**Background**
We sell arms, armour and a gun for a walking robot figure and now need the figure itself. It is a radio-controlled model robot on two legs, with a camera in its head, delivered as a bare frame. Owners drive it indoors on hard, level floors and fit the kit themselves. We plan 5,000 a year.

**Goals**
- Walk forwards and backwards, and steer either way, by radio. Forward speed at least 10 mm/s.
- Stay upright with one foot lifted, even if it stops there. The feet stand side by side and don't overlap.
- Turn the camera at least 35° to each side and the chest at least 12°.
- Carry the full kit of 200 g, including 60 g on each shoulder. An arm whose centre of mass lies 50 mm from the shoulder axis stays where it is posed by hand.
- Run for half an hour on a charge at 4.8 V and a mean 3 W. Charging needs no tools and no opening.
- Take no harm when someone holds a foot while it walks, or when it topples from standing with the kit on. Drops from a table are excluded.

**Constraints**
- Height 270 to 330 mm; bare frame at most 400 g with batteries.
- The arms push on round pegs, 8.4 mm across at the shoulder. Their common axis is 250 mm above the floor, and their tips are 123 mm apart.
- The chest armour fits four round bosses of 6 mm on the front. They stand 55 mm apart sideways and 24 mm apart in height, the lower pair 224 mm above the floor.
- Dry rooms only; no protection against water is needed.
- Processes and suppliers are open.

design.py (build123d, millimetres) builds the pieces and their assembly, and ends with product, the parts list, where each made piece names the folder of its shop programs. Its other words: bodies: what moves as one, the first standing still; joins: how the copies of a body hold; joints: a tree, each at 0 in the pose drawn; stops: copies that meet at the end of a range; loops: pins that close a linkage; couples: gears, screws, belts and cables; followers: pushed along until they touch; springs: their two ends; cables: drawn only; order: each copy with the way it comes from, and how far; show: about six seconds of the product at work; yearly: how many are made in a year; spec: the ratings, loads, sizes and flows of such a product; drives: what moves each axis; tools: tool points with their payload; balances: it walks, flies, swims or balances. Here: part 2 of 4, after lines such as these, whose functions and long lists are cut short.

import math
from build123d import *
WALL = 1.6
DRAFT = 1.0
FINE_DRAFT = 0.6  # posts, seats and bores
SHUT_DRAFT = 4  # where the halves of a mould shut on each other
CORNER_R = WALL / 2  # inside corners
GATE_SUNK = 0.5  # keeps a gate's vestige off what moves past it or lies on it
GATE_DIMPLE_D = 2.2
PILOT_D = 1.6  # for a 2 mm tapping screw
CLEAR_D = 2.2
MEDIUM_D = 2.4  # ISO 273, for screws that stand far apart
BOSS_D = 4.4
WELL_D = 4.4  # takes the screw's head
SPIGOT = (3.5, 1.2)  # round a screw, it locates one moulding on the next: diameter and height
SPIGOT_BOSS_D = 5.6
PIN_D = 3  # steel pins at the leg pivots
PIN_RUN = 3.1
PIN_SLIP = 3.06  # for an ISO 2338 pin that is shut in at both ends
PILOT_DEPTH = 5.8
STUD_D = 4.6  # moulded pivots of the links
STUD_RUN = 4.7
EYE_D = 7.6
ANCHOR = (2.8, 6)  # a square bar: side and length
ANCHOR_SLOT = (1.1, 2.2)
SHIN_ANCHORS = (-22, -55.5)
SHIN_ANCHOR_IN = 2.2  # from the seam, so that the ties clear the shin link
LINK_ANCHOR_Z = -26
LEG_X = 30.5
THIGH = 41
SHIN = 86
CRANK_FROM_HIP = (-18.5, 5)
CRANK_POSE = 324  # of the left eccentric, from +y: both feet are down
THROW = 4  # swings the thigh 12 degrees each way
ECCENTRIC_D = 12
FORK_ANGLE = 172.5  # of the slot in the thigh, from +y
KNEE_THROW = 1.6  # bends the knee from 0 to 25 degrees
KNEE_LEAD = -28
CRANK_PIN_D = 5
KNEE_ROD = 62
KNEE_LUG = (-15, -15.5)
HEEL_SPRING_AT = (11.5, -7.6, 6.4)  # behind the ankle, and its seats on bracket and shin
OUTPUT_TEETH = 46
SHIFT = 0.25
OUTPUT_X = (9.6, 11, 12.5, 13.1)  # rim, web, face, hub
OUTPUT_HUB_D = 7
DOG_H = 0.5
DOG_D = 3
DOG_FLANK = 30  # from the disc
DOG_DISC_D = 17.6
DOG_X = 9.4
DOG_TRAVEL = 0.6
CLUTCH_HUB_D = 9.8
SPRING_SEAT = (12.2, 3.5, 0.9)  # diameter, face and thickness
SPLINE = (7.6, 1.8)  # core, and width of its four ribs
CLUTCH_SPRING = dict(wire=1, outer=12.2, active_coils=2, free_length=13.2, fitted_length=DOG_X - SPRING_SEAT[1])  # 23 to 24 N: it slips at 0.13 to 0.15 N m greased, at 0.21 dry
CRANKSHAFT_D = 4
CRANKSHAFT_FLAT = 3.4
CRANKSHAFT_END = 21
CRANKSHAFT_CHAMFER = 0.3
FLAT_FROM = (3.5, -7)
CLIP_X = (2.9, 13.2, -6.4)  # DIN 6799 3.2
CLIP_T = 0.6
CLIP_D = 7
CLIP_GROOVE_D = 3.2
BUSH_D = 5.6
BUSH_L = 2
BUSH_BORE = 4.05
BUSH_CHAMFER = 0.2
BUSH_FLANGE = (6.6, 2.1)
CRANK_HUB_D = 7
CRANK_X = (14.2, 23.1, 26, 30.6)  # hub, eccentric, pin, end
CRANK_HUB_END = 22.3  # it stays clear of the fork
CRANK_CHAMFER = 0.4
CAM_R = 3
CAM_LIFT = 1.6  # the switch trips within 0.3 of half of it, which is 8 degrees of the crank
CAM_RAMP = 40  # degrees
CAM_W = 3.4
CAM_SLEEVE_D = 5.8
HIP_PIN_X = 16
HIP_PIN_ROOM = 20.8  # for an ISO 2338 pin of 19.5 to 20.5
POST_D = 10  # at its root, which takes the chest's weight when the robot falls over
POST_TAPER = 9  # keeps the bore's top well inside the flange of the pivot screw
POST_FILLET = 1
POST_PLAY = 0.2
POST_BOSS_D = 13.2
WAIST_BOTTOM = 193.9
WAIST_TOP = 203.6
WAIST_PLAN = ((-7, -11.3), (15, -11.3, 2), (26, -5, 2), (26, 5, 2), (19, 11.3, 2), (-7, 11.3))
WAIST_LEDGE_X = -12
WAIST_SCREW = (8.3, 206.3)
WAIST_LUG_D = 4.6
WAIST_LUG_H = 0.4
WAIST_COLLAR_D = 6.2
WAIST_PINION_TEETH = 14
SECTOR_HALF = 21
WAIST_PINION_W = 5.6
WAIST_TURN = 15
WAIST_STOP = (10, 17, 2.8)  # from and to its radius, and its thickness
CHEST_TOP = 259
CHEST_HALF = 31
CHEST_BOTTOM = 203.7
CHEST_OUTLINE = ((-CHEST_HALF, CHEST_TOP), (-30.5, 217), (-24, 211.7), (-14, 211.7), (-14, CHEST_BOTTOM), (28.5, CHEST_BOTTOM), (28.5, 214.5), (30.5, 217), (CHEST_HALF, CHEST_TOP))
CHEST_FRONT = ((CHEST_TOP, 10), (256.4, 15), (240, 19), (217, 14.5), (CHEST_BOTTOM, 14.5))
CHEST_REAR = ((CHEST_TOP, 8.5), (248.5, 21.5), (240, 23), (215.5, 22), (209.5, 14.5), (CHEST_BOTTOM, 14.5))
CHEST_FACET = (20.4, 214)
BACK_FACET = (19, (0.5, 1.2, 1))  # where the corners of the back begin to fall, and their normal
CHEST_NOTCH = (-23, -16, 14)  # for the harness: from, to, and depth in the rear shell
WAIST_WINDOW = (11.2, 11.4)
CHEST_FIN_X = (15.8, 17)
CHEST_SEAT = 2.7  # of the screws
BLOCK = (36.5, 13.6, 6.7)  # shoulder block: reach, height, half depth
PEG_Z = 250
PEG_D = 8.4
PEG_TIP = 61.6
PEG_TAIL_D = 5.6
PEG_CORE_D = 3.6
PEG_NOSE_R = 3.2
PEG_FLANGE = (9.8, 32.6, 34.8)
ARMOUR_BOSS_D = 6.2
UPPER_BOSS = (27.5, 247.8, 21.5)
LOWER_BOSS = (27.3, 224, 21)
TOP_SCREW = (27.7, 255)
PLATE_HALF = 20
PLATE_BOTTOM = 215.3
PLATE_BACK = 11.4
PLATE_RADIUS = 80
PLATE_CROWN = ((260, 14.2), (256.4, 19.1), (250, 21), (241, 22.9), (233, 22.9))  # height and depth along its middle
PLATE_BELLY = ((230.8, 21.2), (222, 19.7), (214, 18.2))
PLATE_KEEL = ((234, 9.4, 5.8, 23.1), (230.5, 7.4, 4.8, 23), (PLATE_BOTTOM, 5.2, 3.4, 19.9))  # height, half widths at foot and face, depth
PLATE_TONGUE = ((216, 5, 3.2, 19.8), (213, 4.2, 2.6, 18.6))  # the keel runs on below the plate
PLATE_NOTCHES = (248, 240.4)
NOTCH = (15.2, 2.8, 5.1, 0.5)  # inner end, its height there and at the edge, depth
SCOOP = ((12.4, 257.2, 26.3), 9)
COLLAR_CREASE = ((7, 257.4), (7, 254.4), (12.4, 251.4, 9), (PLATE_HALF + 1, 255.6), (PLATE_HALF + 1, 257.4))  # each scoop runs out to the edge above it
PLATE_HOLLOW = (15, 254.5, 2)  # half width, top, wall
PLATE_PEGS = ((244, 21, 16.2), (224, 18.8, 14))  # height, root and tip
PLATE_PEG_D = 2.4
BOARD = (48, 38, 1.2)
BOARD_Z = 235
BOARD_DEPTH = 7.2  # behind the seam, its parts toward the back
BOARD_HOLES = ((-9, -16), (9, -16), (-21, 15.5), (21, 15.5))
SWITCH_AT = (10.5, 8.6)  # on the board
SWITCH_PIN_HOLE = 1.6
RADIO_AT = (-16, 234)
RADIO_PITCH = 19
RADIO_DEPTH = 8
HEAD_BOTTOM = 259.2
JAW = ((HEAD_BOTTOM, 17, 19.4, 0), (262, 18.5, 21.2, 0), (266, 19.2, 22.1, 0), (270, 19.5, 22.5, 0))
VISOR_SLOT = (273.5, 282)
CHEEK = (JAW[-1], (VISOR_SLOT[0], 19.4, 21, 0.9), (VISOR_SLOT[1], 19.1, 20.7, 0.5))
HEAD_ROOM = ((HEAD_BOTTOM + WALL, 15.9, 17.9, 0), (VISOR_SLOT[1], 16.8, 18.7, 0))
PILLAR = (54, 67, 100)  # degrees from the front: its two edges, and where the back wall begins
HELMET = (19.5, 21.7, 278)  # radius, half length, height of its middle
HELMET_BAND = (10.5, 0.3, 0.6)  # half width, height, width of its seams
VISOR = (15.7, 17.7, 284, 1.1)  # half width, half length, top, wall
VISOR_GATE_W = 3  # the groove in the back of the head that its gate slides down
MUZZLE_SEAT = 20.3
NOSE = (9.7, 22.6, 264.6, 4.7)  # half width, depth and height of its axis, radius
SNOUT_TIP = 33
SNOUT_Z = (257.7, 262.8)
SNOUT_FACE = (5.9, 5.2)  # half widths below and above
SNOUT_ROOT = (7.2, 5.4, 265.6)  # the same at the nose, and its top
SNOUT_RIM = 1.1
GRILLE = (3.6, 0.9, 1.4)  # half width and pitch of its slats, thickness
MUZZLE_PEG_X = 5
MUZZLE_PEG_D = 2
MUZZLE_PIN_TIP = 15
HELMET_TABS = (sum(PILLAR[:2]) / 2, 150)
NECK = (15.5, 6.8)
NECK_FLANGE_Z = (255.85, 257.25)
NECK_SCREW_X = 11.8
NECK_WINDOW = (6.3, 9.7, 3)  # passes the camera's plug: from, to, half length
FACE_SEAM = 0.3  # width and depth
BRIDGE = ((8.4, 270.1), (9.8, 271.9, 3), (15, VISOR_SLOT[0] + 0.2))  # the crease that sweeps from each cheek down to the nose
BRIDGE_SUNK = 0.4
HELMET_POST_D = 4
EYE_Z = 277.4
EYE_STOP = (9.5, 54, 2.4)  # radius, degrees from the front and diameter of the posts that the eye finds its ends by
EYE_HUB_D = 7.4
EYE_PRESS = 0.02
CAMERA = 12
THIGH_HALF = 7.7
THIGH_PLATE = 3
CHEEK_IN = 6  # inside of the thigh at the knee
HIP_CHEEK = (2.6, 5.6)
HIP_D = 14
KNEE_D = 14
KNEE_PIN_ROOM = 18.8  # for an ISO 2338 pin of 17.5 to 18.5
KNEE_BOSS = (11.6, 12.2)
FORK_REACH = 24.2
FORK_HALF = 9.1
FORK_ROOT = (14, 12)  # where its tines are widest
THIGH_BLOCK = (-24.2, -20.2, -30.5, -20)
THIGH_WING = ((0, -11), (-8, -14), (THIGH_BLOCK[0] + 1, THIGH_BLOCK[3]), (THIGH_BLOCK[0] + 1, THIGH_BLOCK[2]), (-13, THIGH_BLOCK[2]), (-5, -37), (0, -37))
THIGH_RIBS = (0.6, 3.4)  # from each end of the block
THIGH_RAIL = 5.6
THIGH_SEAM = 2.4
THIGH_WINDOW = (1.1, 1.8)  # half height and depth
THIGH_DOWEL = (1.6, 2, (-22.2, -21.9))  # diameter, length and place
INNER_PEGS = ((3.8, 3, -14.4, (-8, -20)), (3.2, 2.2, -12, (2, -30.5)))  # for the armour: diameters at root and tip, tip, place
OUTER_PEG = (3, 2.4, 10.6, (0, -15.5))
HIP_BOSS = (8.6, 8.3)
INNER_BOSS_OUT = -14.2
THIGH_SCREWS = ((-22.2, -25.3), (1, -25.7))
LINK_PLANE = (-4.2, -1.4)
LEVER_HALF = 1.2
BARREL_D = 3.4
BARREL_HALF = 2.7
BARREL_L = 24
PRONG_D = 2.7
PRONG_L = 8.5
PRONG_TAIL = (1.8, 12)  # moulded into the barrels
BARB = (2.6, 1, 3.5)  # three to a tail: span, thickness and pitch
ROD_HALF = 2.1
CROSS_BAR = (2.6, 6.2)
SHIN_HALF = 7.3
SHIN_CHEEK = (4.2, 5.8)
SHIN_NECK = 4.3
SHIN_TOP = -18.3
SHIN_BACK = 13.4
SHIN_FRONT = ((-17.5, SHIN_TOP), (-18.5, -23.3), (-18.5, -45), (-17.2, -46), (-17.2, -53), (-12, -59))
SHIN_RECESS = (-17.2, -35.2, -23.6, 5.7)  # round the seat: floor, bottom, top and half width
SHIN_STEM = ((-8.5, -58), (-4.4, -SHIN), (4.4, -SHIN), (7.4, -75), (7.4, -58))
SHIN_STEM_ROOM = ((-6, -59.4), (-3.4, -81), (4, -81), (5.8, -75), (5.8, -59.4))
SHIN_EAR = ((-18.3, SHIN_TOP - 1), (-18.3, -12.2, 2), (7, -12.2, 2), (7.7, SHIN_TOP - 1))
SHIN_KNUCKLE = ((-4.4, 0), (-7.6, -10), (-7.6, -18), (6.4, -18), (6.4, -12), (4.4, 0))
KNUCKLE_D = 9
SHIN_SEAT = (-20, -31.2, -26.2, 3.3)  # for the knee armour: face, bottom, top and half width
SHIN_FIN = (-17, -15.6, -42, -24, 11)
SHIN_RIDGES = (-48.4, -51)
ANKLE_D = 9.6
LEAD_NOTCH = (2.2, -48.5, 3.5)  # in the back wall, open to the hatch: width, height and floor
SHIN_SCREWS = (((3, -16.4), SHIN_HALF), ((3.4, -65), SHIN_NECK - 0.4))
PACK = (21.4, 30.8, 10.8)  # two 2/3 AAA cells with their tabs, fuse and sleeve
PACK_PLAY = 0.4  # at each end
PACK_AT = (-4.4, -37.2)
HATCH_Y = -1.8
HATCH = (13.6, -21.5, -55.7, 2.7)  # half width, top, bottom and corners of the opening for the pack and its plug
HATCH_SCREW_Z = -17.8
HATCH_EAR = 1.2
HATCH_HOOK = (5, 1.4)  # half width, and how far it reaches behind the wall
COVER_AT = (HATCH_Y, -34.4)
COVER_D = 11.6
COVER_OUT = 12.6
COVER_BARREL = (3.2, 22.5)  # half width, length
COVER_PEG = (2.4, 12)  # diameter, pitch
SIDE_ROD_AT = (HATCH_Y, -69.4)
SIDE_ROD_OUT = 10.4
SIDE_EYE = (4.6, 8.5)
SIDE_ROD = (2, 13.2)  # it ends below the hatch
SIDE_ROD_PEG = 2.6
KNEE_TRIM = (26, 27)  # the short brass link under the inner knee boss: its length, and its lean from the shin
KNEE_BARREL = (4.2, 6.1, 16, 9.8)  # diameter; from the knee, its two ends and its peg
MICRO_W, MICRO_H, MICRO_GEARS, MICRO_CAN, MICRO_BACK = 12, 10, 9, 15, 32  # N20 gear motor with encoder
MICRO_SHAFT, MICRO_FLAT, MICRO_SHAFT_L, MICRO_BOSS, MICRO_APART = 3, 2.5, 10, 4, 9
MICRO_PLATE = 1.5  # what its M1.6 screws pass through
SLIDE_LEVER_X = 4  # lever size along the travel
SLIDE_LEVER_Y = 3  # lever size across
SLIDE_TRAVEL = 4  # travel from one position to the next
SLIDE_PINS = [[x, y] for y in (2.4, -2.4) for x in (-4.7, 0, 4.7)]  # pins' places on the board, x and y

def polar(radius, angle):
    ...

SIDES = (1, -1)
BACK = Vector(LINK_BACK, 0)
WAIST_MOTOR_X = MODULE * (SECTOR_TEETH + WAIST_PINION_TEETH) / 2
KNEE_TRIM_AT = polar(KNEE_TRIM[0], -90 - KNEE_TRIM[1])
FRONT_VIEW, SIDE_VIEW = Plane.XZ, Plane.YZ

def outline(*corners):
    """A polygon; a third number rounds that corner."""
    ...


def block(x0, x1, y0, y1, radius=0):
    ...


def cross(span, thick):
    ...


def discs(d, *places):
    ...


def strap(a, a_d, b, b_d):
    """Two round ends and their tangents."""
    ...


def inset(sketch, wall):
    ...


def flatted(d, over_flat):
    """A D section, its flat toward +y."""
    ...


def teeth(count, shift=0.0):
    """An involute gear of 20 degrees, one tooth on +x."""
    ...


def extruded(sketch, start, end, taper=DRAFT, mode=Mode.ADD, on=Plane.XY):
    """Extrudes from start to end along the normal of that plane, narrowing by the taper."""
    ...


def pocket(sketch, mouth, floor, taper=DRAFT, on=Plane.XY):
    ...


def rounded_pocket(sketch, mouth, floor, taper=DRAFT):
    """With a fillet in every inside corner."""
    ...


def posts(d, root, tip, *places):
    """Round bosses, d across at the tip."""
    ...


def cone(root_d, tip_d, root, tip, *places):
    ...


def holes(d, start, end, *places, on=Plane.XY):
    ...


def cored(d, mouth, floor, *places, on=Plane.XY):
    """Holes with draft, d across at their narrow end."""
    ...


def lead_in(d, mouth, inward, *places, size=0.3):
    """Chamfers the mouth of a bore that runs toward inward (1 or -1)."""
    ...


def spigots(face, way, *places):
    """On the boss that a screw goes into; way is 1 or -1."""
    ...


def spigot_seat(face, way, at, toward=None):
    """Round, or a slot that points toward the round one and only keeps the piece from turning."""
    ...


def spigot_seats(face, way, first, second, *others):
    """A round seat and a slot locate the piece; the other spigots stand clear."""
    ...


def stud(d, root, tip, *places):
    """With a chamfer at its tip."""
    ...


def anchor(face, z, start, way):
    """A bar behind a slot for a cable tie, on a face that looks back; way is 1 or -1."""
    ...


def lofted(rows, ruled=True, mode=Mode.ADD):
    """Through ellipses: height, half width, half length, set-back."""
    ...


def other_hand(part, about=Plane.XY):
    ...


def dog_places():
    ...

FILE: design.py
def make_output_gear():
    rim, web, face, hub = OUTPUT_X
    with BuildPart() as gear:
        extruded(teeth(OUTPUT_TEETH, -SHIFT), rim, face, 0)
        holes(DOG_DISC_D + 1, rim, web)
        extruded(discs(OUTPUT_HUB_D), face, hub, 0)
        pocket(discs(DOG_D + 0.1, *dog_places()), web, web + DOG_H, 90 - DOG_FLANK)
        holes(DOG_D - 2 * DOG_H / math.tan(math.radians(DOG_FLANK)) + 0.2, web, face, *dog_places())
        holes(CRANKSHAFT_D + 0.12, rim, hub)
    return gear.part


def splines(grown):
    core, rib = SPLINE
    return discs(core + grown) + (cross(2 * CLUTCH_HUB_D, rib + grown) & discs(CLUTCH_HUB_D + grown))


def make_clutch_hub():
    """Keyed by the crankshaft's flat. Its flange lies round the E-clip and seats the spring, and its ribs drive the dog and let it slide."""
    (flange_d, seat, thick), shoulder, end = SPRING_SEAT, DOG_X - DOG_TRAVEL, OUTPUT_X[1] - 0.1
    with BuildPart() as hub:
        extruded(flatted(flange_d, flange_d - GATE_SUNK) - discs(CLIP_D + 0.4), seat - thick, seat, 0)  # gated on the flat
        posts(CLUTCH_HUB_D, seat, shoulder)
        extruded(splines(0), shoulder, end, 0)
        extruded(flatted(CRANKSHAFT_D + 0.04, CRANKSHAFT_FLAT + 0.04), end, seat, -FINE_DRAFT, Mode.SUBTRACT)
    return hub.part


def make_clutch_dog():
    """Its cones ride out of the output gear under overload."""
    web = OUTPUT_X[1]
    with BuildPart() as dog:
        extruded(discs(DOG_DISC_D) - splines(0.2), DOG_X, web, 0)
        extruded(discs(DOG_D, *dog_places()), web, web + DOG_H, 90 - DOG_FLANK)
    return dog.part


def coil(sizes):
    with BuildPart() as spring:
        extruded(discs(sizes["outer"]), 0, sizes["fitted_length"], 0)
        holes(sizes["outer"] - 2 * sizes["wire"], 0, sizes["fitted_length"])
    return spring.part


def make_clutch_spring():
    return coil(CLUTCH_SPRING)


def make_crankshaft():
    flat = CRANKSHAFT_FLAT - CRANKSHAFT_D / 2
    with BuildPart() as shaft:
        Cylinder(CRANKSHAFT_D / 2, 2 * CRANKSHAFT_END)  # bright bar, h9
        chamfer(shaft.edges().filter_by(GeomType.CIRCLE), CRANKSHAFT_CHAMFER)
        for x in CLIP_X:
            pocket(discs(CRANKSHAFT_D + 1) - discs(CLIP_GROOVE_D), x - 0.05, x + CLIP_T + 0.05, 0)
        for side, start in zip(SIDES, FLAT_FROM):
            pocket(block(-3, 3, flat, 3), start, side * CRANKSHAFT_END, 0)
    return shaft.part


def make_crank_bush():
    flange_d, flange = BUSH_FLANGE
    with BuildPart() as bush:
        extruded(discs(flange_d), 0, -flange, 0)
        extruded(discs(BUSH_D), 0, BUSH_L, 0)
        chamfer(bush.edges().group_by(Axis.Z)[-1], BUSH_CHAMFER)
        holes(BUSH_BORE, -flange, BUSH_L)
    return bush.part


def crank_body(flat):
    """The eccentric swings the thigh and the pin bends the knee. The shaft's flat drives it and the hip plate keeps it on. flat: which way its bore is turned."""
    hub, eccentric, pin, end = CRANK_X
    with BuildPart() as crank:
        extruded(discs(ECCENTRIC_D, (THROW, 0)), eccentric, pin, 0)
        chamfer(crank.edges().group_by(Axis.Z)[0], CRANK_CHAMFER)
        posts(CRANK_HUB_D, eccentric + CRANK_CHAMFER, hub)
        chamfer(crank.edges().group_by(Axis.Z)[0], CRANK_CHAMFER)
        pocket(discs(CRANK_HUB_D + 1) - discs(ECCENTRIC_D, (THROW, 0)), CRANK_HUB_END, pin, 0)
        stud(CRANK_PIN_D, pin, end, polar(KNEE_THROW, KNEE_LEAD))
        cored(CRANK_PIN_D - 2 * WALL, end, pin - 1, polar(KNEE_THROW, KNEE_LEAD))
        pocket(Rot(0, 0, flat) * flatted(CRANKSHAFT_D - 0.08, CRANKSHAFT_FLAT - 0.06), hub, CRANKSHAFT_END, 0)
        lead_in(CRANKSHAFT_D - 0.08, hub, 1)
    return crank.part


def make_left_crank():
    return crank_body(0)


def make_right_crank():
    return other_hand(crank_body(180))


def make_phase_cam():
    """Its lobe presses the switch through one leg's step; the middle of each ramp is a moment with both feet down."""
    sleeve, half = CAM_W - FLAT_FROM[1] - CRANK_X[0] + 0.2, CAM_RAMP / 2
    low, middle, high = (CAM_R + share * CAM_LIFT for share in (0, 0.5, 1))
    arcs = (((low, -half), (middle, 0), (high, half)), ((high, half), (high, 90), (high, 180 - half)),
            ((high, 180 - half), (middle, 180), (low, 180 + half)), ((low, 180 + half), (low, 270), (low, -half)))
    with BuildSketch() as lobe:
        with BuildLine():
            for arc in arcs:
                ThreePointArc(*[polar(radius, angle - CRANK_POSE) for radius, angle in arc])
        make_face()
        fillet(lobe.vertices(), 1)
    with BuildPart() as cam:
        extruded(lobe.sketch, 0, CAM_W, 0)
        posts(CAM_SLEEVE_D, 0, sleeve)  # the right crank keeps it in place
        extruded(flatted(CRANKSHAFT_D + 0.04, CRANKSHAFT_FLAT + 0.04), CAM_W, sleeve, -FINE_DRAFT, Mode.SUBTRACT)
    return cam.part


# ---------------------------------------------------------------- waist

def micro_mount(at, turned, start, end):
    """Holes for the front of an N20 gear motor."""
    holes(MICRO_BOSS + 0.2, start, end, at)
    holes(1.8, start, end, *[Vector(at) + polar(side * MICRO_APART / 2, turned) for side in SIDES])


def make_waist_bracket():
    """About the waist's axis."""
    plan, under = outline(*WAIST_PLAN), WAIST_TOP - MICRO_PLATE
    (screw_x, screw_z), front, back = WAIST_SCREW, WAIST_PLAN[0][1] + 0.3, WAIST_PLAN[-1][1] - 0.3
    with BuildPart() as bracket:
        extruded(plan, WAIST_BOTTOM, WAIST_TOP)
        pocket(block(WAIST_LEDGE_X, WAIST_PLAN[0][0] + 0.3, -13, 13), WAIST_BOTTOM, under)
        extruded(block(WAIST_LEDGE_X, 0, front, back, 1), under, WAIST_TOP, 0)
        fillet(bracket.edges().filter_by(Axis.Y).sort_by_distance((WAIST_PLAN[0][0], 0, under))[0], CORNER_R)
        rounded_pocket(inset(plan, WALL), WAIST_BOTTOM, under)
        posts(POST_BOSS_D, under, WAIST_BOTTOM)
        for side in SIDES:
            stop = Rot(0, 0, side * (SECTOR_HALF + WAIST_TURN + 1)) * block(*WAIST_STOP[:2], 0, side * WAIST_STOP[2])
            extruded(stop & inset(plan, WALL / 2), under, WAIST_BOTTOM, FINE_DRAFT)  # meets the end of the sector, a degree past the range
            for y, inward in ((front, 1), (back, -1)):
                extruded(block(side * screw_x - BOSS_D / 2, side * screw_x + BOSS_D / 2, y, y + inward * 5.5), WAIST_TOP, screw_z + 2.4, FINE_DRAFT)
            holes(PILOT_D, -20, 20, (side * screw_x, screw_z), on=FRONT_VIEW)
        pocket(discs(POST_D + POST_PLAY), WAIST_BOTTOM, WAIST_TOP, POST_TAPER)
        chamfer(bracket.edges().filter_by(Plane.XY).sort_by_distance((POST_D / 2, 0, WAIST_BOTTOM))[0], POST_FILLET - 0.1)  # clears the post's fillet
        micro_mount((WAIST_MOTOR_X, 0), 90, under, WAIST_TOP)
    return bracket.part


def make_waist_pinion():
    with BuildPart() as pinion:
        extruded(teeth(WAIST_PINION_TEETH), 0, WAIST_PINION_W, 0)
        pocket(flatted(MICRO_SHAFT - 0.06, MICRO_FLAT - 0.06), 0, WAIST_PINION_W, 0)
    return pinion.part


# ---------------------------------------------------------------- chest (X = x, Y = z, Z forward from the seam)

def pair(x, z):
    return [(side * x, z) for side in SIDES]


def chest_side(profile):
    return outline((CHEST_TOP + 4, -5), (CHEST_TOP + 4, profile[0][1] - 4), *[(z + 0.2 * (k == 0), deep) for k, (z, deep) in enumerate(profile[:-1])], (CHEST_BOTTOM - 4, profile[-1][1]), (CHEST_BOTTOM - 4, -5))


def chest_body(profile, wall=0.0):
    """One half of the chest, or with a wall the room in it."""
    side, front, (facet_x, facet_z), deep = chest_side(profile), outline(*CHEST_OUTLINE), CHEST_FACET, profile[-1][1]
    with BuildPart() as facet:
        extruded(block(10, 40, 195, 230), 0, 25, 0)
        for way in (Vector(1, 0, 1.05).normalized(), Vector(0, -1, 0.3).normalized()):
            split(bisect_by=Plane(Vector(facet_x, facet_z, deep) - way * wall, z_dir=way), keep=Keep.TOP)
    with BuildPart() as body:
        extruded(inset(front, wall) if wall else front, 0, 24)
        extruded(inset(side, wall) if wall else side, -40, 40, 0, Mode.INTERSECT, SIDE_VIEW)
        add(facet.part, mode=Mode.SUBTRACT)
        if profile is CHEST_REAR:
            start, (outward, up, back) = BACK_FACET
            for hand in SIDES:
                way = Vector(hand * outward, up, back).normalized()
                split(bisect_by=Plane(Vector(hand * start, *profile[0]) - way * wall, z_dir=way), keep=Keep.BOTTOM)
    return body.part


def chest_room(profile):
    """With a fillet in every inside corner."""
    with BuildPart() as room:
        add(chest_body(profile, WALL + CORNER_R))
        offset(amount=CORNER_R)
    return room.part


def chest_shell(profile, posts_inside):
    """What both shells have: shoulder blocks, the pegs' seats, and the openings for neck and waist."""
    reach, height, deep = BLOCK
    add(chest_body(profile))
    extruded(block(-reach, reach, PEG_Z - height / 2, PEG_Z + height / 2, 0.8), 0, deep)
    add(chest_room(profile), mode=Mode.SUBTRACT)
    for side in SIDES:
        pocket(block(side * CHEST_HALF, side * (reach - WALL), PEG_Z - height / 2 + WALL, PEG_Z + height / 2 - WALL), 0, deep - WALL)
    add(posts_inside)
    for side in SIDES:
        holes(PEG_D + 0.2, side * (reach - 2), side * (reach + 1), (PEG_Z, 0), on=SIDE_VIEW)
        holes(PEG_TAIL_D + 0.2, side * (CHEST_HALF - 2), side * (CHEST_HALF + 1), (PEG_Z, 0), on=SIDE_VIEW)
    pocket(block(-NECK[0] - 0.25, NECK[0] + 0.25, CHEST_TOP - 3, CHEST_TOP + 1), 0, NECK[1] + 0.1)
    pocket(block(-WAIST_WINDOW[0], WAIST_WINDOW[0], CHEST_BOTTOM - 1, CHEST_BOTTOM + 3), 0, WAIST_WINDOW[1])
    pocket(block(10, WAIST_MOTOR_X + MICRO_H / 2 + 0.4, CHEST_BOTTOM - 1, CHEST_BOTTOM + 3), 0, MICRO_W / 2 + 0.3)


def waist_lugs(face):
    seat = -WAIST_PLAN[0][1] - 0.3
    extruded(discs(WAIST_LUG_D, *pair(*WAIST_SCREW)), face - 1, seat, 0)
    extruded(discs(WAIST_COLLAR_D, *pair(*WAIST_SCREW)) & block(-20, 20, CHEST_BOTTOM + 0.3, CHEST_TOP), face - 1, face + WAIST_LUG_H, 0)
    holes(CLEAR_D, seat, face + 1, *pair(*WAIST_SCREW))


def make_front_shell():
    tab, upper, lower, top = CHEST_FRONT[-1][1], pair(*UPPER_BOSS[:2]), pair(*LOWER_BOSS[:2]), pair(*TOP_SCREW)
    radio, board = [(RADIO_AT[0], RADIO_AT[1] + side * RADIO_PITCH / 2) for side in SIDES], [(-x, BOARD_Z + z) for x, z in BOARD_HOLES]
    with BuildPart() as inside:
        posts(ARMOUR_BOSS_D - 0.4, 20, 0, *lower, *top)
        posts(BOSS_D - 0.2, 20, RADIO_DEPTH, *radio)
        posts(BOSS_D - 0.2, 20, 0, *board)
        add(chest_body(CHEST_FRONT, WALL / 2), mode=Mode.INTERSECT)
    with BuildPart() as shell:
        chest_shell(CHEST_FRONT, inside.part)
        extruded(discs(ARMOUR_BOSS_D - 0.1, *upper), 16.2, UPPER_BOSS[2], FINE_DRAFT)
        extruded(discs(ARMOUR_BOSS_D - 0.1, *lower), 15, LOWER_BOSS[2], FINE_DRAFT)
        waist_lugs(tab)
        extruded(discs(WAIST_LUG_D, (0, WAIST_SCREW[1])), tab - 1, tab + 2.5)
        pocket(discs(2.6, (0, WAIST_SCREW[1])), tab + 2.5, tab)
        extruded(block(*CHEST_FIN_X, CHEST_BOTTOM + 0.4, CHEST_BOTTOM + 6), tab - 1, tab + 2)
        extruded(block(-CHEST_FIN_X[1] - 0.1, 0.2 - CHEST_FIN_X[0], CHEST_BOTTOM + 0.4, CHEST_OUTLINE[2][1] + 1), 0, tab, FINE_DRAFT)
        pocket(discs(3.8, *upper), UPPER_BOSS[2], 17.2)
        cored(4, LOWER_BOSS[2], CHEST_SEAT, *lower, *top)
        holes(MEDIUM_D, 0, 10, *lower, *top)
        spigot_seats(0, 1, lower[0], top[1], lower[1], top[0])
        extruded(discs(BOSS_D - 0.2, *board), 0, -BOARD_DEPTH, FINE_DRAFT)  # the board stands behind the two gear motors
        cored(PILOT_D, -BOARD_DEPTH, PILOT_DEPTH - BOARD_DEPTH, *board)
        cored(PILOT_D, RADIO_DEPTH, RADIO_DEPTH + PILOT_DEPTH, *radio)
        holes(PLATE_PEG_D + 0.1, 10, 22, *[(0, z) for z, _, _ in PLATE_PEGS])
    return shell.part


def make_rear_shell():
    """Only a cover: no lead ends on it."""
    screws, slot, wide = pair(*LOWER_BOSS[:2]) + pair(*TOP_SCREW), (SLIDE_TRAVEL + SLIDE_LEVER_X + 1) / 2, (SLIDE_LEVER_Y + 1) / 2
    with BuildPart() as inside:
        posts(BOSS_D - 0.3, 23, 0, *screws)
        add(chest_body(CHEST_REAR, WALL / 2), mode=Mode.INTERSECT)
    with BuildPart() as shell:
        chest_shell(CHEST_REAR, inside.part)
        waist_lugs(CHEST_REAR[-1][1])
        spigots(0, -1, *screws)
        cored(PILOT_D, -SPIGOT[1], PILOT_DEPTH - SPIGOT[1], *screws)
        pocket(block(*CHEST_NOTCH[:2], CHEST_BOTTOM, CHEST_OUTLINE[2][1] + 3), 0, CHEST_NOTCH[2])  # way for the harness
        pocket(Pos(-SWITCH_AT[0], BOARD_Z + SWITCH_AT[1]) * block(-slot, slot, -wide, wide, 0.5), 15, 24, 0)
    return other_hand(shell.part)


def plate_body(sunk):
    """The plate's face is turned about an upright axis far behind it."""
    at = lambda z, deep: (deep - sunk + PLATE_RADIUS - PLATE_CROWN[-1][1], z)
    with BuildPart() as body:
        with BuildSketch():
            with BuildLine():
                crown = Spline(*[at(*p) for p in PLATE_CROWN])
                belly = ThreePointArc(*[at(*p) for p in PLATE_BELLY])
                Line(crown @ 1, belly @ 0)
                Polyline(belly @ 1, (0, PLATE_BELLY[-1][0]), (0, PLATE_CROWN[0][0]), crown @ 0)
            make_face()
        revolve(axis=Axis.Y)
    return Pos(0, 0, PLATE_CROWN[-1][1] - PLATE_RADIUS) * body.part


def plate_hollow():
    half, top, wall = PLATE_HOLLOW
    with BuildPart() as hollow:
        add(plate_body(wall))
        extruded(block(-half, half, PLATE_BOTTOM + wall, top), 12, 24, 0, Mode.INTERSECT)
    return hollow.part


def make_chest_plate():
    (inner, short, tall, deep), ((scoop_x, *scoop), scoop_r) = NOTCH, SCOOP
    with BuildPart() as notches:
        for side in SIDES:
            for z in PLATE_NOTCHES:
                extruded(outline((side * (PLATE_HALF + 1), z), (side * inner, z), (side * inner, z - short), (side * (PLATE_HALF + 1), z - tall)), 12, 25, 0)
            extruded(outline(*[(side * x, *more) for x, *more in COLLAR_CREASE]), 12, 25, 0)
        add(plate_body(deep), mode=Mode.SUBTRACT)
    with BuildPart() as plate:
        add(plate_body(0))
        extruded(block(-PLATE_HALF, PLATE_HALF, PLATE_BOTTOM, CHEST_TOP + 0.1, 0.6), PLATE_BACK, 25, DRAFT, Mode.INTERSECT)
        loft([Plane.XZ.offset(-z - 0.2 * (z == PLATE_BOTTOM)) * outline((-foot, deep - 2.2), (foot, deep - 2.2), (face, deep), (-face, deep)).face() for z, foot, face, deep in PLATE_KEEL], ruled=True)
        loft([Plane.XZ.offset(-z) * outline((-foot, 13), (foot, 13), (face, deep), (-face, deep)).face() for z, foot, face, deep in PLATE_TONGUE], ruled=True)
        with Locations(*[(side * scoop_x, *scoop) for side in SIDES]):
            Sphere(scoop_r, rotation=(0, 90, 0), mode=Mode.SUBTRACT)  # scoops beside the chin
        add(notches.part, mode=Mode.SUBTRACT)
        add(plate_hollow(), mode=Mode.SUBTRACT)
        add(chest_body(CHEST_FRONT), mode=Mode.SUBTRACT)
        for z, root, tip in PLATE_PEGS:
            extruded(discs(PLATE_PEG_D, (0, z)), tip, root, 0)
    return plate.part

def make_shoulder_peg():
    flange_d, flange, collar = PEG_FLANGE
    with BuildPart() as peg:
        extruded(discs(PEG_D), collar, PEG_TIP, FINE_DRAFT)
        fillet(peg.edges().group_by(Axis.Z)[-1], PEG_NOSE_R)
        extruded(flatted(flange_d, flange_d - GATE_SUNK), flange, collar, 0)  # gated on the flat
        extruded(discs(PEG_TAIL_D), flange, CHEST_HALF - 1.5, 0)
        pocket(discs(PEG_CORE_D), CHEST_HALF - 1.5, PEG_TIP - 2.6, FINE_DRAFT)
    return peg.part


def make_main_board():
    with BuildPart() as board:
        extruded(block(-BOARD[0] / 2, BOARD[0] / 2, -BOARD[1] / 2, BOARD[1] / 2), 0, BOARD[2], 0)
        holes(CLEAR_D, 0, BOARD[2], *BOARD_HOLES)
        holes(SWITCH_PIN_HOLE, 0, BOARD[2], *[Vector(SWITCH_AT) + Vector(pin) for pin in SLIDE_PINS])
    return board.part


# ---------------------------------------------------------------- head, about its upright axis

def make_neck():
    (wide, deep), under = NECK, HEAD_BOTTOM - MICRO_PLATE
    bottom, flange = NECK_FLANGE_Z
    with BuildPart() as neck:
        extruded(block(-wide, wide, -deep - 1.2, deep + 1.2, 1), bottom, flange, 0)
        extruded(block(-wide, wide, -deep, deep, 1), flange, HEAD_BOTTOM)
        pocket(block(-wide + 1.3, wide - 1.3, -MICRO_H / 2 - 0.3, MICRO_H / 2 + 0.3), bottom, under, 0)
        holes(CLEAR_D, under, HEAD_BOTTOM, *pair(NECK_SCREW_X, 0))
        pocket(block(*NECK_WINDOW[:2], -NECK_WINDOW[2], NECK_WINDOW[2], 0.3), under, HEAD_BOTTOM, 0)
        micro_mount((0, 0), 0, under, HEAD_BOTTOM)
    return neck.part


def slice_of(start, end):
    return outline((0, 0), *[polar(50, a - 90) for a in (start, (start + end) / 2, end)])


def make_lower_head():
    (sill, top), (front, back, rear), floor = VISOR_SLOT, PILLAR, HEAD_BOTTOM + WALL
    with BuildPart() as bridge:
        extruded(outline(*BRIDGE, *[(-x, *more) for x, *more in BRIDGE[::-1]]), 10, 30, 0, on=FRONT_VIEW)
        lofted([(z, wide - BRIDGE_SUNK, long - BRIDGE_SUNK, back) for z, wide, long, back in CHEEK], mode=Mode.SUBTRACT)
    with BuildPart() as head:
        lofted(JAW, ruled=False)
        lofted(CHEEK)
        add(bridge.part, mode=Mode.SUBTRACT)
        seam = [(back - long + BRIDGE_SUNK + FACE_SEAM, z) for z, _, long, back in CHEEK[:2]]
        pocket(outline(*seam, (seam[1][0], sill + 1), (-30, sill + 1), (-30, seam[0][1])), -FACE_SEAM / 2, FACE_SEAM / 2, 0, SIDE_VIEW)  # seam down the middle
        lofted((HEAD_ROOM[0], (top + 0.1, *HEAD_ROOM[1][1:])), mode=Mode.SUBTRACT)
        pocket(block(-VISOR_GATE_W / 2, VISOR_GATE_W / 2, VISOR[1] - 1, HEAD_ROOM[0][2] + GATE_SUNK), floor, top + 1, -FINE_DRAFT)
        for start, end in ((-front, front), (back, rear), (-rear, -back)):
            pocket(slice_of(start, end), sill + 0.05, top + 1, -DRAFT)
        pocket(block(-NOSE[0] - 0.2, NOSE[0] + 0.2, -30, 0.12 - MUZZLE_SEAT), HEAD_BOTTOM - 1, NOSE[2] + NOSE[3] + 0.1, FINE_DRAFT)
        holes(MUZZLE_PEG_D + 0.1, MUZZLE_PIN_TIP, MUZZLE_SEAT, *pair(MUZZLE_PEG_X, NOSE[2]), on=FRONT_VIEW)
        pocket(block(-6.6, NECK_WINDOW[1], -4.2, 4.2, 1), HEAD_BOTTOM, floor, 0)
        holes(CLEAR_D, HEAD_BOTTOM, floor, *pair(NECK_SCREW_X, 0))
        posts(EYE_STOP[2], floor, floor + 2.6, *[polar(EYE_STOP[0], side * EYE_STOP[1] - 90) for side in SIDES])
    return head.part


def dome(grown):
    radius, long, middle = HELMET
    with BuildPart() as body:
        with BuildSketch(Plane.XY.offset(middle)):
            Ellipse(radius + grown, long + grown)
            split(bisect_by=Plane.YZ)
        revolve(axis=Axis((0, 0, middle), (0, 1, 0)))
        split(bisect_by=Plane.XY.offset(VISOR_SLOT[1]))
    return body.part


def make_helmet():
    (half, proud, seam), rim, ledge, floor = HELMET_BAND, VISOR_SLOT[1], VISOR[2] + 0.1, HEAD_BOTTOM + WALL
    spokes = [side * angle - 90 for side in SIDES for angle in HELMET_TABS]
    with BuildPart() as band:
        add(dome(proud))
        extruded(block(-half, half, -30, 30), rim, rim + 20, 0, Mode.INTERSECT)
    with BuildPart() as seams:
        for side in SIDES:
            extruded(block(side * (half - 0.3), side * (half + seam - 0.3), -30, 30), rim, rim + 20, 0)
        add(dome(-proud), mode=Mode.SUBTRACT)
    with BuildPart() as tabs:  # they stand inside the pillars and hold the visor down
        for angle in spokes:
            extruded(Rot(0, 0, angle) * block(13.8, 21, -0.8, 0.8), rim - 2, rim + 12, -FINE_DRAFT)
        lofted(((rim - 2, VISOR[0] - 0.2, VISOR[1] - 0.2, 0), (ledge, VISOR[0] - 0.25, VISOR[1] - 0.25, 0)), mode=Mode.SUBTRACT)
        with BuildPart(mode=Mode.INTERSECT):
            add(dome(-WALL / 2))
            lofted(((rim - 2, HEAD_ROOM[1][1] - 0.2, HEAD_ROOM[1][2] - 0.2, 0), (rim, HEAD_ROOM[1][1] - 0.1, HEAD_ROOM[1][2] - 0.1, 0)))
    with BuildPart() as pillars:  # the neck's screws go into two, and the third keeps the eye on its shaft
        posts(HELMET_POST_D, rim + 20, floor, *pair(NECK_SCREW_X, 0))
        posts(2.4, rim + 20, EYE_Z + CAMERA / 2 + 0.4)
        cored(PILOT_D - 0.1, floor, floor + 2 * PILOT_DEPTH, *pair(NECK_SCREW_X, 0))
        with BuildPart(mode=Mode.INTERSECT):
            add(dome(-WALL / 2))
            extruded(block(-15, 15, -5, 5), floor, rim + 2, 0)
    with BuildPart() as helmet:
        add(dome(0))
        add(band.part)
        add(seams.part, mode=Mode.SUBTRACT)
        add(dome(-WALL), mode=Mode.SUBTRACT)
        add(tabs.part)
        add(pillars.part)
    return helmet.part


def make_visor():
    wide, long, top, wall = VISOR
    floor = HEAD_BOTTOM + WALL
    with BuildPart() as visor:
        lofted(((floor, wide, long, 0), (top, wide - 0.3, long - 0.3, 0)))
        lofted(((floor, wide - wall, long - wall, 0), (top, wide - wall - 0.3, long - wall - 0.3, 0)), mode=Mode.SUBTRACT)
    return visor.part


def snout_section(below, above, bottom, top):
    return outline((-below, bottom, 0.6), (below, bottom, 0.6), (above, top, 0.6), (-above, top, 0.6))


def snout_face():
    return snout_section(*SNOUT_FACE, *SNOUT_Z)


def make_muzzle():
    """Nose and snout. X = x, Y = z, Z forward from the head's axis."""
    (half, deep, high, radius), seat, (bottom, top) = NOSE, MUZZLE_SEAT, SNOUT_Z
    with BuildPart() as nose:
        extruded(strap((high, deep), 2 * radius - 0.2, (high, seat - 1), 2 * radius), -half, half, 0, on=SIDE_VIEW)
        extruded(block(-half, half, 255, 280), seat, 30, 2, Mode.INTERSECT)
        chamfer([e for e in nose.edges() if abs(e.center().X) > half - 1 and e.center().Z > seat + 0.1], 0.9)
        seam = block(high, high + 2 * radius, seat - 1, 30) - strap((high, deep), 2 * (radius - FACE_SEAM) - 0.2, (high, seat - 1), 2 * (radius - FACE_SEAM))
        pocket(seam, -FACE_SEAM / 2, FACE_SEAM / 2, 0, SIDE_VIEW)  # seam down the middle
    with BuildPart() as muzzle:
        add(nose.part)
        root = snout_section(*SNOUT_ROOT[:2], bottom - 0.2, SNOUT_ROOT[2])
        loft([Pos(0, 0, deep) * root.face(), Pos(0, 0, SNOUT_TIP) * snout_face().face()], ruled=True)
        pocket(block(-half + WALL + 0.4, half - WALL - 0.4, high - 2.9, high + 2.9, 1), seat, deep + 1.8, 3)
        pocket(block(-4, 4, bottom + 1.2, top - 0.6, 0.5), seat, SNOUT_TIP - 3.2 - GATE_SUNK)
        pocket(inset(snout_face(), SNOUT_RIM), SNOUT_TIP, SNOUT_TIP - 2, 0)
        pocket(discs(GATE_DIMPLE_D, (0, sum(SNOUT_Z) / 2)), SNOUT_TIP - 2, SNOUT_TIP - 2 - GATE_SUNK, 20)  # for the insert's gate
        extruded(discs(MUZZLE_PEG_D, *pair(MUZZLE_PEG_X, high)), deep + 2, seat - 2, 0)
    return muzzle.part


def make_snout_insert():
    half, pitch, thick = GRILLE
    with BuildPart() as insert:
        extruded(inset(snout_face(), SNOUT_RIM + 0.04), 0, thick, 0)
        for k in (-1, 0, 1):
            pocket(Pos(0, sum(SNOUT_Z) / 2 + k * pitch) * block(-half, half, -0.25, 0.25), thick, thick - 0.25, 20)
    return insert.part


def make_eye_carrier():
    seat, half = EYE_Z - CAMERA / 2, CAMERA / 2
    with BuildPart() as carrier:
        extruded(block(-half - 1.5, half + 1.5, -5.5, 5, 1), seat - WALL, seat, 0)
        posts(EYE_HUB_D, seat - WALL, HEAD_BOTTOM + 1.6)
        extruded(block(-0.9, 0.9, -EYE_STOP[0] - 1, 0), seat, HEAD_BOTTOM + WALL + 0.5, FINE_DRAFT)  # meets the posts in the head
        for side in SIDES:
            extruded(block(side * (half + 0.1), side * (half + 1.5), -4.5, 3), seat, seat + 5)
        extruded(block(-3, 3, 3.5, 4.9), seat, seat + 2, 0)
        pocket(flatted(MICRO_SHAFT - EYE_PRESS, MICRO_FLAT - EYE_PRESS), HEAD_BOTTOM, HEAD_BOTTOM - MICRO_PLATE + MICRO_SHAFT_L, 0)
        lead_in(MICRO_SHAFT, HEAD_BOTTOM + 1.6, 1)
        holes(3, seat, seat - 2.4)
    return carrier.part


# ---------------------------------------------------------------- legs (X = y, Y = z from the upper pivot, Z = x from the leg's middle)

KNEE_AT = Vector(0, -THIGH)


def thigh_spacers(side):
    """The ribbed front block with its rail, and the middle post, from one plate to the seam."""
    front, back, bottom, top = THIGH_BLOCK
    ribs = [block(front - 1.1, front + 1, z - 0.6, z + 0.6) for step in THIGH_RIBS for z in (top - step, bottom + step)]
    extruded(block(*THIGH_BLOCK) + ribs, side * THIGH_HALF, THIGH_SEAM, FINE_DRAFT)
    extruded(block(front - 1.1, front + 1, bottom, top), side * THIGH_HALF, side * THIGH_RAIL, FINE_DRAFT)
    posts(SPIGOT_BOSS_D if side > 0 else BOSS_D, side * (THIGH_HALF - 1), THIGH_SEAM, THIGH_SCREWS[1])


def knee_boss(side, end):
    """A round wall, and in it the blind seat of the knee pin."""
    extruded(discs(KNEE_BOSS[0], KNEE_AT), side * THIGH_HALF, end, 3)
    pocket(discs(KNEE_BOSS[0] - 2 * WALL, KNEE_AT), end, side * (THIGH_HALF + 0.3))
    posts(PIN_D + 2.6, side * THIGH_HALF, side * (KNEE_PIN_ROOM / 2 + 1.2), KNEE_AT)
    holes(PIN_SLIP, side * CHEEK_IN, side * KNEE_PIN_ROOM / 2, KNEE_AT)
    lead_in(PIN_SLIP, side * CHEEK_IN, side, KNEE_AT)


def knee_relief(side):
    pocket(block(-20, 20, -THIGH - 10, -THIGH + 8), 0, side * CHEEK_IN, 0)


def make_left_inner_thigh():
    out, inside, (root, root_half), (dowel_d, dowel_l, dowel_at) = -THIGH_HALF, THIGH_PLATE - THIGH_HALF, FORK_ROOT, THIGH_DOWEL
    turn, near = Rot(0, 0, FORK_ANGLE), Vector(CRANK_FROM_HIP).length - THROW - 0.3
    fork = turn * outline((0, -6), (root - 3, -root_half, 6), (root + 1, -root_half, 6), (FORK_REACH, -FORK_HALF, 1.2), (FORK_REACH, FORK_HALF, 1.2), (root + 1, root_half, 6), (root - 3, root_half, 6), (0, 6))
    slot = turn * strap((near, 0), ECCENTRIC_D + 0.1, (2 * FORK_REACH, 0), ECCENTRIC_D + 0.1)
    with BuildPart() as plate:
        extruded(strap((0, 0), HIP_D - 1, KNEE_AT, KNEE_D) + fork + outline(*THIGH_WING) - slot, out, inside, 0)
        pocket(inset(slot, -0.3), out, out + 0.4, 45)  # lead-in for the eccentric
        knee_relief(-1)
        thigh_spacers(-1)
        knee_boss(-1, INNER_BOSS_OUT)
        spigots(THIGH_SEAM, 1, THIGH_SCREWS[1])
        stud(dowel_d, THIGH_SEAM, THIGH_SEAM + dowel_l, dowel_at)
        for root_d, tip_d, tip, at in INNER_PEGS:
            cone(root_d, tip_d, out, tip, at)
        cored(PILOT_D, THIGH_SEAM + SPIGOT[1], -CHEEK_IN, *THIGH_SCREWS)
        holes(PIN_RUN, out, inside, (0, 0))
        lead_in(PIN_RUN, out, 1, (0, 0))
    return plate.part


def make_right_inner_thigh():
    return other_hand(make_left_inner_thigh())


def make_left_outer_thigh():
    (hip_in, hip_out), (dowel_d, dowel_l, dowel_at), (window, deep) = HIP_CHEEK, THIGH_DOWEL, THIGH_WINDOW
    leg, (_, middle) = strap((0, 0), HIP_D, KNEE_AT, KNEE_D), THIGH_SCREWS[0]
    with BuildPart() as plate:
        extruded((leg + outline(*THIGH_WING)) & block(-30, 30, -60, -9.5), THIGH_HALF - THIGH_PLATE, THIGH_HALF, 0)
        extruded(leg & block(-30, 30, -12, 10), hip_in, hip_out, 0)
        knee_relief(1)
        thigh_spacers(1)
        extruded(discs(HIP_BOSS[0]), hip_out, HIP_BOSS[1], 3)
        knee_boss(1, KNEE_BOSS[1])
        fillet(plate.edges().group_by(Axis.Z)[-1].sort_by(SortBy.LENGTH)[-1], 0.6)
        cone(*OUTER_PEG[:2], THIGH_HALF, *OUTER_PEG[2:])
        pocket(block(THIGH_BLOCK[0] - 2, THIGH_BLOCK[0] + deep, middle - window, middle + window), THIGH_SEAM, THIGH_RAIL, FINE_DRAFT)  # the screw shows here
        cored(CLEAR_D, THIGH_SEAM, THIGH_HALF, *THIGH_SCREWS)
        spigot_seat(THIGH_SEAM, 1, THIGH_SCREWS[1])
        holes(dowel_d + 0.15, THIGH_SEAM, THIGH_SEAM + dowel_l + 0.3, dowel_at)
        holes(PIN_RUN, hip_in, HIP_PIN_X + HIP_PIN_ROOM - LEG_X, (0, 0))
        lead_in(PIN_RUN, hip_in, 1, (0, 0))
    return plate.part


def make_right_outer_thigh():
    return other_hand(make_left_outer_thigh())


def link_outline(length, width):
    return discs(EYE_D, (0, 0), (0, -length)) + block(-width / 2, width / 2, -length, 0)


def make_thigh_link():
    """Its stud carries the knee lever and the shin link."""
    (inner, outer), (gap, wide) = LINK_PLANE, ANCHOR_SLOT
    reach = gap / 2 + ANCHOR[0]
    with BuildPart() as link:
        extruded(link_outline(THIGH, 4.4), inner, outer, 0)
        extruded(Pos(0, LINK_ANCHOR_Z) * block(-reach, reach, -ANCHOR[1] / 2, ANCHOR[1] / 2, 0.5), inner, outer, 0)  # a tie's anchor each way, for either leg
        pocket(Pos(0, LINK_ANCHOR_Z) * block(-gap / 2, gap / 2, -wide / 2, wide / 2), inner, outer, 0)
        stud(STUD_D, outer, 0.2 - inner, KNEE_AT)
        cored(PILOT_D - 0.05, 0.2 - inner, inner + 1.4, KNEE_AT)
        holes(STUD_RUN, inner, outer)
        lead_in(STUD_RUN, inner, 1)
    return link.part


def make_knee_lever():
    with BuildPart() as lever:
        extruded(strap((0, 0), EYE_D, BACK, EYE_D), -LEVER_HALF, LEVER_HALF, 0)
        for side in SIDES:
            posts(6.2, 0, side * (SHIN_CHEEK[0] - 0.15))
        holes(PIN_RUN, -5, 5, (0, 0))
        holes(STUD_RUN, -5, 5, BACK)
        for side in SIDES:
            lead_in(PIN_RUN, side * (SHIN_CHEEK[0] - 0.15), -side)
    return lever.part


def make_shin_link():
    inner, outer = -LINK_PLANE[1], -LINK_PLANE[0]
    with BuildPart() as link:
        extruded(link_outline(SHIN, 5), inner, outer, 0)
        extruded(block(-0.9, 0.9, 2 - SHIN, -SHIN / 3), inner, inner - 1.6, 0)  # rib
        posts(EYE_D - 1, inner, -outer, (0, -SHIN))
        holes(STUD_RUN, inner, outer)
        lead_in(STUD_RUN, inner, 1)
        holes(PIN_RUN, -outer, outer, (0, -SHIN))
        lead_in(PIN_RUN, outer, -1, (0, -SHIN))
    return link.part


def make_knee_rod():
    """From the fork's cross bar up to the crank pin; its twin barrels are moulded over the fork's tails.
    A held foot puts 130 N in it before the clutch slips; it buckles at 280 N, and tears out at 630. The clutch passes more than 280 only
    within 20 degrees of the crank's dead points when greased, where 0.1 of the stroke is left, and within 28 when dry, where 0.2 is left.
    The rod takes that up by springing; dry, this is to be tested."""
    eye, inner, outer, top = (0, KNEE_ROD), LINK_PLANE[0], CRANK_X[3] - LEG_X, PRONG_L + BARREL_L
    spread = ROD_HALF - BARREL_D / 2
    with BuildPart() as rod:
        extruded(discs(CRANK_PIN_D + 3.6, eye) + block(-ROD_HALF, ROD_HALF, top - 2, KNEE_ROD), inner, outer, 0)
        extruded(block(-ROD_HALF, ROD_HALF, top - 3, top), inner - 0.2, -inner + 0.2, 0)
        for side in SIDES:
            extruded(strap((-spread, side * BARREL_HALF), BARREL_D, (spread, side * BARREL_HALF), BARREL_D), 1 - top, -PRONG_L, 0, on=Plane.XZ)
        add(make_knee_fork(), mode=Mode.SUBTRACT)
        holes(CRANK_PIN_D + 0.1, -5, 5, eye)
    return rod.part


def make_knee_fork():
    """Its cross bar turns in the shin. The prongs are fast in the barrels"""
    prongs, (tail_d, tail_l), (span, thick, pitch) = [(0, side * BARREL_HALF) for side in SIDES], PRONG_TAIL, BARB
    with BuildPart() as fork:
        extruded(discs(CROSS_BAR[0]), -CROSS_BAR[1], CROSS_BAR[1], 0)
        chamfer(fork.edges().filter_by(GeomType.CIRCLE), 0.3)
        extruded(discs(PRONG_D + 0.5), -SHIN_NECK, SHIN_NECK, 0)
        extruded(discs(PRONG_D, *prongs), 0, -PRONG_L, 0, on=Plane.XZ)
        extruded(discs(tail_d, *prongs), -PRONG_L, -PRONG_L - tail_l, 0, on=Plane.XZ)
        for at in prongs:
            for end in (PRONG_L + tail_l - 0.5 - k * pitch for k in range(3)):
                extruded(Pos(*at) * block(-span / 2, span / 2, -tail_d / 2, tail_d / 2, 0.2), -end, thick - end, 0, on=Plane.XZ)
    return fork.part


def hatch(top):
    half, _, bottom, corner = HATCH
    return outline((-half, top), (-half, bottom + corner), (corner - half, bottom), (half - corner, bottom), (half, bottom + corner), (half, top))


def cover_holes(y):
    holes(COVER_PEG[0] + 0.1, SHIN_HALF - WALL, SHIN_HALF, (y, COVER_AT[1]), (y, COVER_AT[1] - COVER_PEG[1]))


def side_rod_seat(at, root):
    extruded(discs(BOSS_D, at), root, SIDE_EYE[1], FINE_DRAFT)
    holes(SIDE_ROD[0] + 0.1, SIDE_EYE[1], SIDE_EYE[1] - SIDE_ROD_PEG - 0.3, at)


def shin_half(boss_d):
    """What the inner and the outer half both have."""
    ankle, floor, (cheek_in, cheek_out) = (0, -SHIN), SHIN_HALF - WALL, SHIN_CHEEK
    bottom, front = SHIN_FRONT[-1][1], HATCH_Y - HATCH[0]
    (recess, low, high, recess_half), (face, *seat, seat_half), (spring_y, _, spring_z) = SHIN_RECESS, SHIN_SEAT, HEEL_SPRING_AT
    room = outline((front, SHIN_TOP - WALL), (front, HATCH[2] + HATCH[3] - 0.1), (-11, bottom + WALL), (SHIN_BACK - WALL, bottom + WALL), (SHIN_BACK - WALL, SHIN_TOP - WALL))
    extruded(outline(*SHIN_STEM), 0, SHIN_NECK)
    extruded(discs(ANKLE_D, ankle), 0, SHIN_NECK)
    extruded(Pos(0, spring_z - SHIN) * outline((4, 0), (spring_y + 3.3, 0), (spring_y + 3.3, 1.6), (4, 6)), 0, 3.2)  # seats the heel spring
    extruded(Pos(spring_y, 0) * (discs(2.4) & block(-2, 2, 0, 2)), SHIN - spring_z - 0.5, SHIN - spring_z + 2.4, 0, on=FRONT_VIEW)
    rounded_pocket(outline(*SHIN_STEM_ROOM), 0, SHIN_NECK - WALL)
    extruded(outline(*SHIN_FRONT, (SHIN_BACK, bottom), (SHIN_BACK, SHIN_TOP)), 0, SHIN_HALF)
    pocket(block(-20, 20, SHIN_TOP - 0.25, 0), 0, floor)
    extruded(outline(*SHIN_EAR), floor, SHIN_HALF, 0)
    extruded(discs(KNUCKLE_D) + outline(*SHIN_KNUCKLE), cheek_in, cheek_out, 0)
    extruded(discs(5.4, KNEE_LUG), floor, SHIN_NECK + 0.2, 0)
    pocket(block(low, high, -1, recess_half), face, recess, 0, SIDE_VIEW)
    extruded(block(*seat, 0, seat_half), recess, face, 0, on=SIDE_VIEW)
    extruded(block(*SHIN_FIN[:4]), SHIN_HALF, SHIN_FIN[4])
    for z in SHIN_RIDGES:
        extruded(Pos(SHIN_FRONT[3][0], z) * block(-0.6, 0.5, -0.6, 0.6), 0, SHIN_HALF)
    rounded_pocket(room, 0, floor)
    extruded(block(-9, 0, HATCH[1] + 0.1, HATCH[1] + 2), floor, floor - 3)  # end stop of the pack
    posts(boss_d, floor, 0, SHIN_SCREWS[0][0])
    posts(boss_d, SHIN_NECK - 1, 0, SHIN_SCREWS[1][0])
    side_rod_seat(SIDE_ROD_AT, SHIN_NECK - 1)
    holes(PIN_RUN, 0, SHIN_HALF, (0, 0), ankle)
    lead_in(PIN_RUN, cheek_in, 1)
    lead_in(PIN_RUN, SHIN_NECK, -1, ankle)
    holes(CROSS_BAR[0] + 0.1, 0, CROSS_BAR[1] + 0.2, KNEE_LUG)
    holes(2, face, recess, (sum(seat) / 2, 0), on=SIDE_VIEW)


def lead_notch():
    with BuildPart() as notch:
        extruded(Pos(SHIN_BACK, LEAD_NOTCH[1]) * block(-WALL - 1, 1, -LEAD_NOTCH[0] / 2, LEAD_NOTCH[0] / 2), LEAD_NOTCH[2], SHIN_HALF + 1, -SHUT_DRAFT)
    return notch.part


def make_left_outer_shin():
    floor, screw, (lower_screw, seat), screws = SHIN_HALF - WALL, (HATCH_Y, HATCH_SCREW_Z), SHIN_SCREWS[1], [at for at, _ in SHIN_SCREWS]
    with BuildPart() as half:
        shin_half(SPIGOT_BOSS_D)
        pocket(Pos(HATCH_Y, 0) * hatch(HATCH[1]), 0, SHIN_HALF)
        add(lead_notch(), mode=Mode.SUBTRACT)
        posts(BOSS_D, floor, floor - 3.8, screw)
        cored(PILOT_D, SHIN_HALF, floor - 3.8, screw)
        cored(CLEAR_D, 0, SHIN_HALF, *screws)
        spigot_seats(0, 1, *screws)
        holes(WELL_D, seat, SHIN_NECK, lower_screw)
    return half.part


def make_right_outer_shin():
    return other_hand(make_left_outer_shin())


def make_right_inner_shin():
    floor, screws = SHIN_HALF - WALL, [at for at, _ in SHIN_SCREWS]
    end = PACK_AT[1] - PACK[1] / 2 - PACK_PLAY
    with BuildPart() as half:
        shin_half(BOSS_D)
        extruded(block(-9, 0, end - 1.2, end), floor, 1, FINE_DRAFT)  # end stop of the pack
        for z in SHIN_ANCHORS:
            anchor(SHIN_BACK, z, SHIN_ANCHOR_IN, 1)
        spigots(0, -1, *screws)
        cored(PILOT_D - 0.1, -SPIGOT[1], SHIN_HALF, *screws)
        cover_holes(COVER_AT[0])
        side_rod_seat(KNEE_TRIM_AT, SHIN_HALF)
        holes(SIDE_ROD[0] + 0.1, *SHIN_CHEEK, KNEE_TRIM_AT.normalized() * KNEE_BARREL[3])
    return half.part


def make_left_inner_shin():
    return other_hand(make_right_inner_shin())


def make_cell_lid():
    """It slides down to hook behind the wall, and one screw holds it."""
    (half, top, bottom, _), (hook, reach), floor, screw = HATCH, HATCH_HOOK, SHIN_HALF - WALL, (0, HATCH_SCREW_Z)
    with BuildPart() as lid:
        extruded(inset(hatch(top - reach), 0.25), floor, SHIN_HALF, 0)
        extruded(block(0.3 - half, half - 0.3, top - reach - 2, top + 0.8, 0.8) + strap(screw, 5.4, (0, top), 5.6), SHIN_HALF, SHIN_HALF + HATCH_EAR, 0)
        extruded(block(-hook, hook, bottom + 0.25, bottom + 1.6), floor, floor - 0.1, 0)
        extruded(block(-hook, hook, bottom - reach + 0.4, bottom + 1.6), floor - 0.1, floor - 1.2, 0)
        holes(CLEAR_D, SHIN_HALF, SHIN_HALF + HATCH_EAR, screw)
        cover_holes(0)
    return lid.part


def make_side_cover():
    peg_d, pitch = COVER_PEG
    with BuildPart() as cover:
        extruded(discs(COVER_D), SIDE_ROD_OUT, COVER_OUT, 3)
        chamfer(cover.edges().group_by(Axis.Z)[-1], 0.7)
        extruded(discs(5.6), COVER_OUT, COVER_OUT + 0.5, 10)
        extruded(block(-COVER_BARREL[0], COVER_BARREL[0], -COVER_BARREL[1], -2, 1.5), SIDE_ROD_OUT - 0.4, COVER_OUT - 0.1, 3)
        posts(4.2, SIDE_ROD_OUT + 0.5, SHIN_HALF, (0, 0), (0, -pitch))
        extruded(discs(peg_d, (0, 0), (0, -pitch)), SHIN_HALF, SHIN_HALF - WALL, 0)
        pocket(block(-1.1, 1.1, -COVER_BARREL[1] - 0.5, 1.2 - COVER_BARREL[1]), SIDE_ROD_OUT - 1, SIDE_ROD_OUT + 1.1, 0)
    return cover.part


def make_side_rod():
    """Trim: with the cover's barrel it looks like a piston, and it carries nothing."""
    eye_d, seat = SIDE_EYE
    with BuildPart() as rod:
        extruded(discs(eye_d), seat, 2 * SIDE_ROD_OUT - seat, 0)
        fillet(rod.edges().filter_by(GeomType.CIRCLE), 0.7)
        extruded(discs(1.8), SIDE_ROD_OUT, COVER_OUT + 0.8, 0)
        extruded(discs(SIDE_ROD[0]), SIDE_ROD_OUT, seat - SIDE_ROD_PEG, 0)
        extruded(discs(SIDE_ROD[0], (0, SIDE_ROD_OUT)), 0, -SIDE_ROD[1], 0, on=Plane.XZ)
    return rod.part


def make_knee_barrel():
    """Trim: it points from the knee's axis at the short brass link."""
    (d, top, bottom, peg), slot = KNEE_BARREL, SIDE_ROD[0] / 2 + 0.1
    with BuildPart() as barrel:
        extruded(discs(d, (0, SIDE_ROD_OUT)), top, bottom, 0, on=Plane.XZ)
        extruded(discs(SIDE_ROD[0] + 1.4, (0, -peg)), SIDE_ROD_OUT, SHIN_CHEEK[1], FINE_DRAFT)
        extruded(discs(SIDE_ROD[0], (0, -peg)), SHIN_CHEEK[1], SHIN_CHEEK[0] + 0.1, 0)
        pocket(block(-slot, slot, -bottom, SIDE_ROD[1] - KNEE_TRIM[0] + 0.2), SIDE_ROD_OUT - d, SIDE_ROD_OUT, 0)
        holes(2 * slot, KNEE_TRIM[0] - SIDE_ROD[1] - 0.2, bottom, (0, SIDE_ROD_OUT), on=Plane.XZ)
    return barrel.part
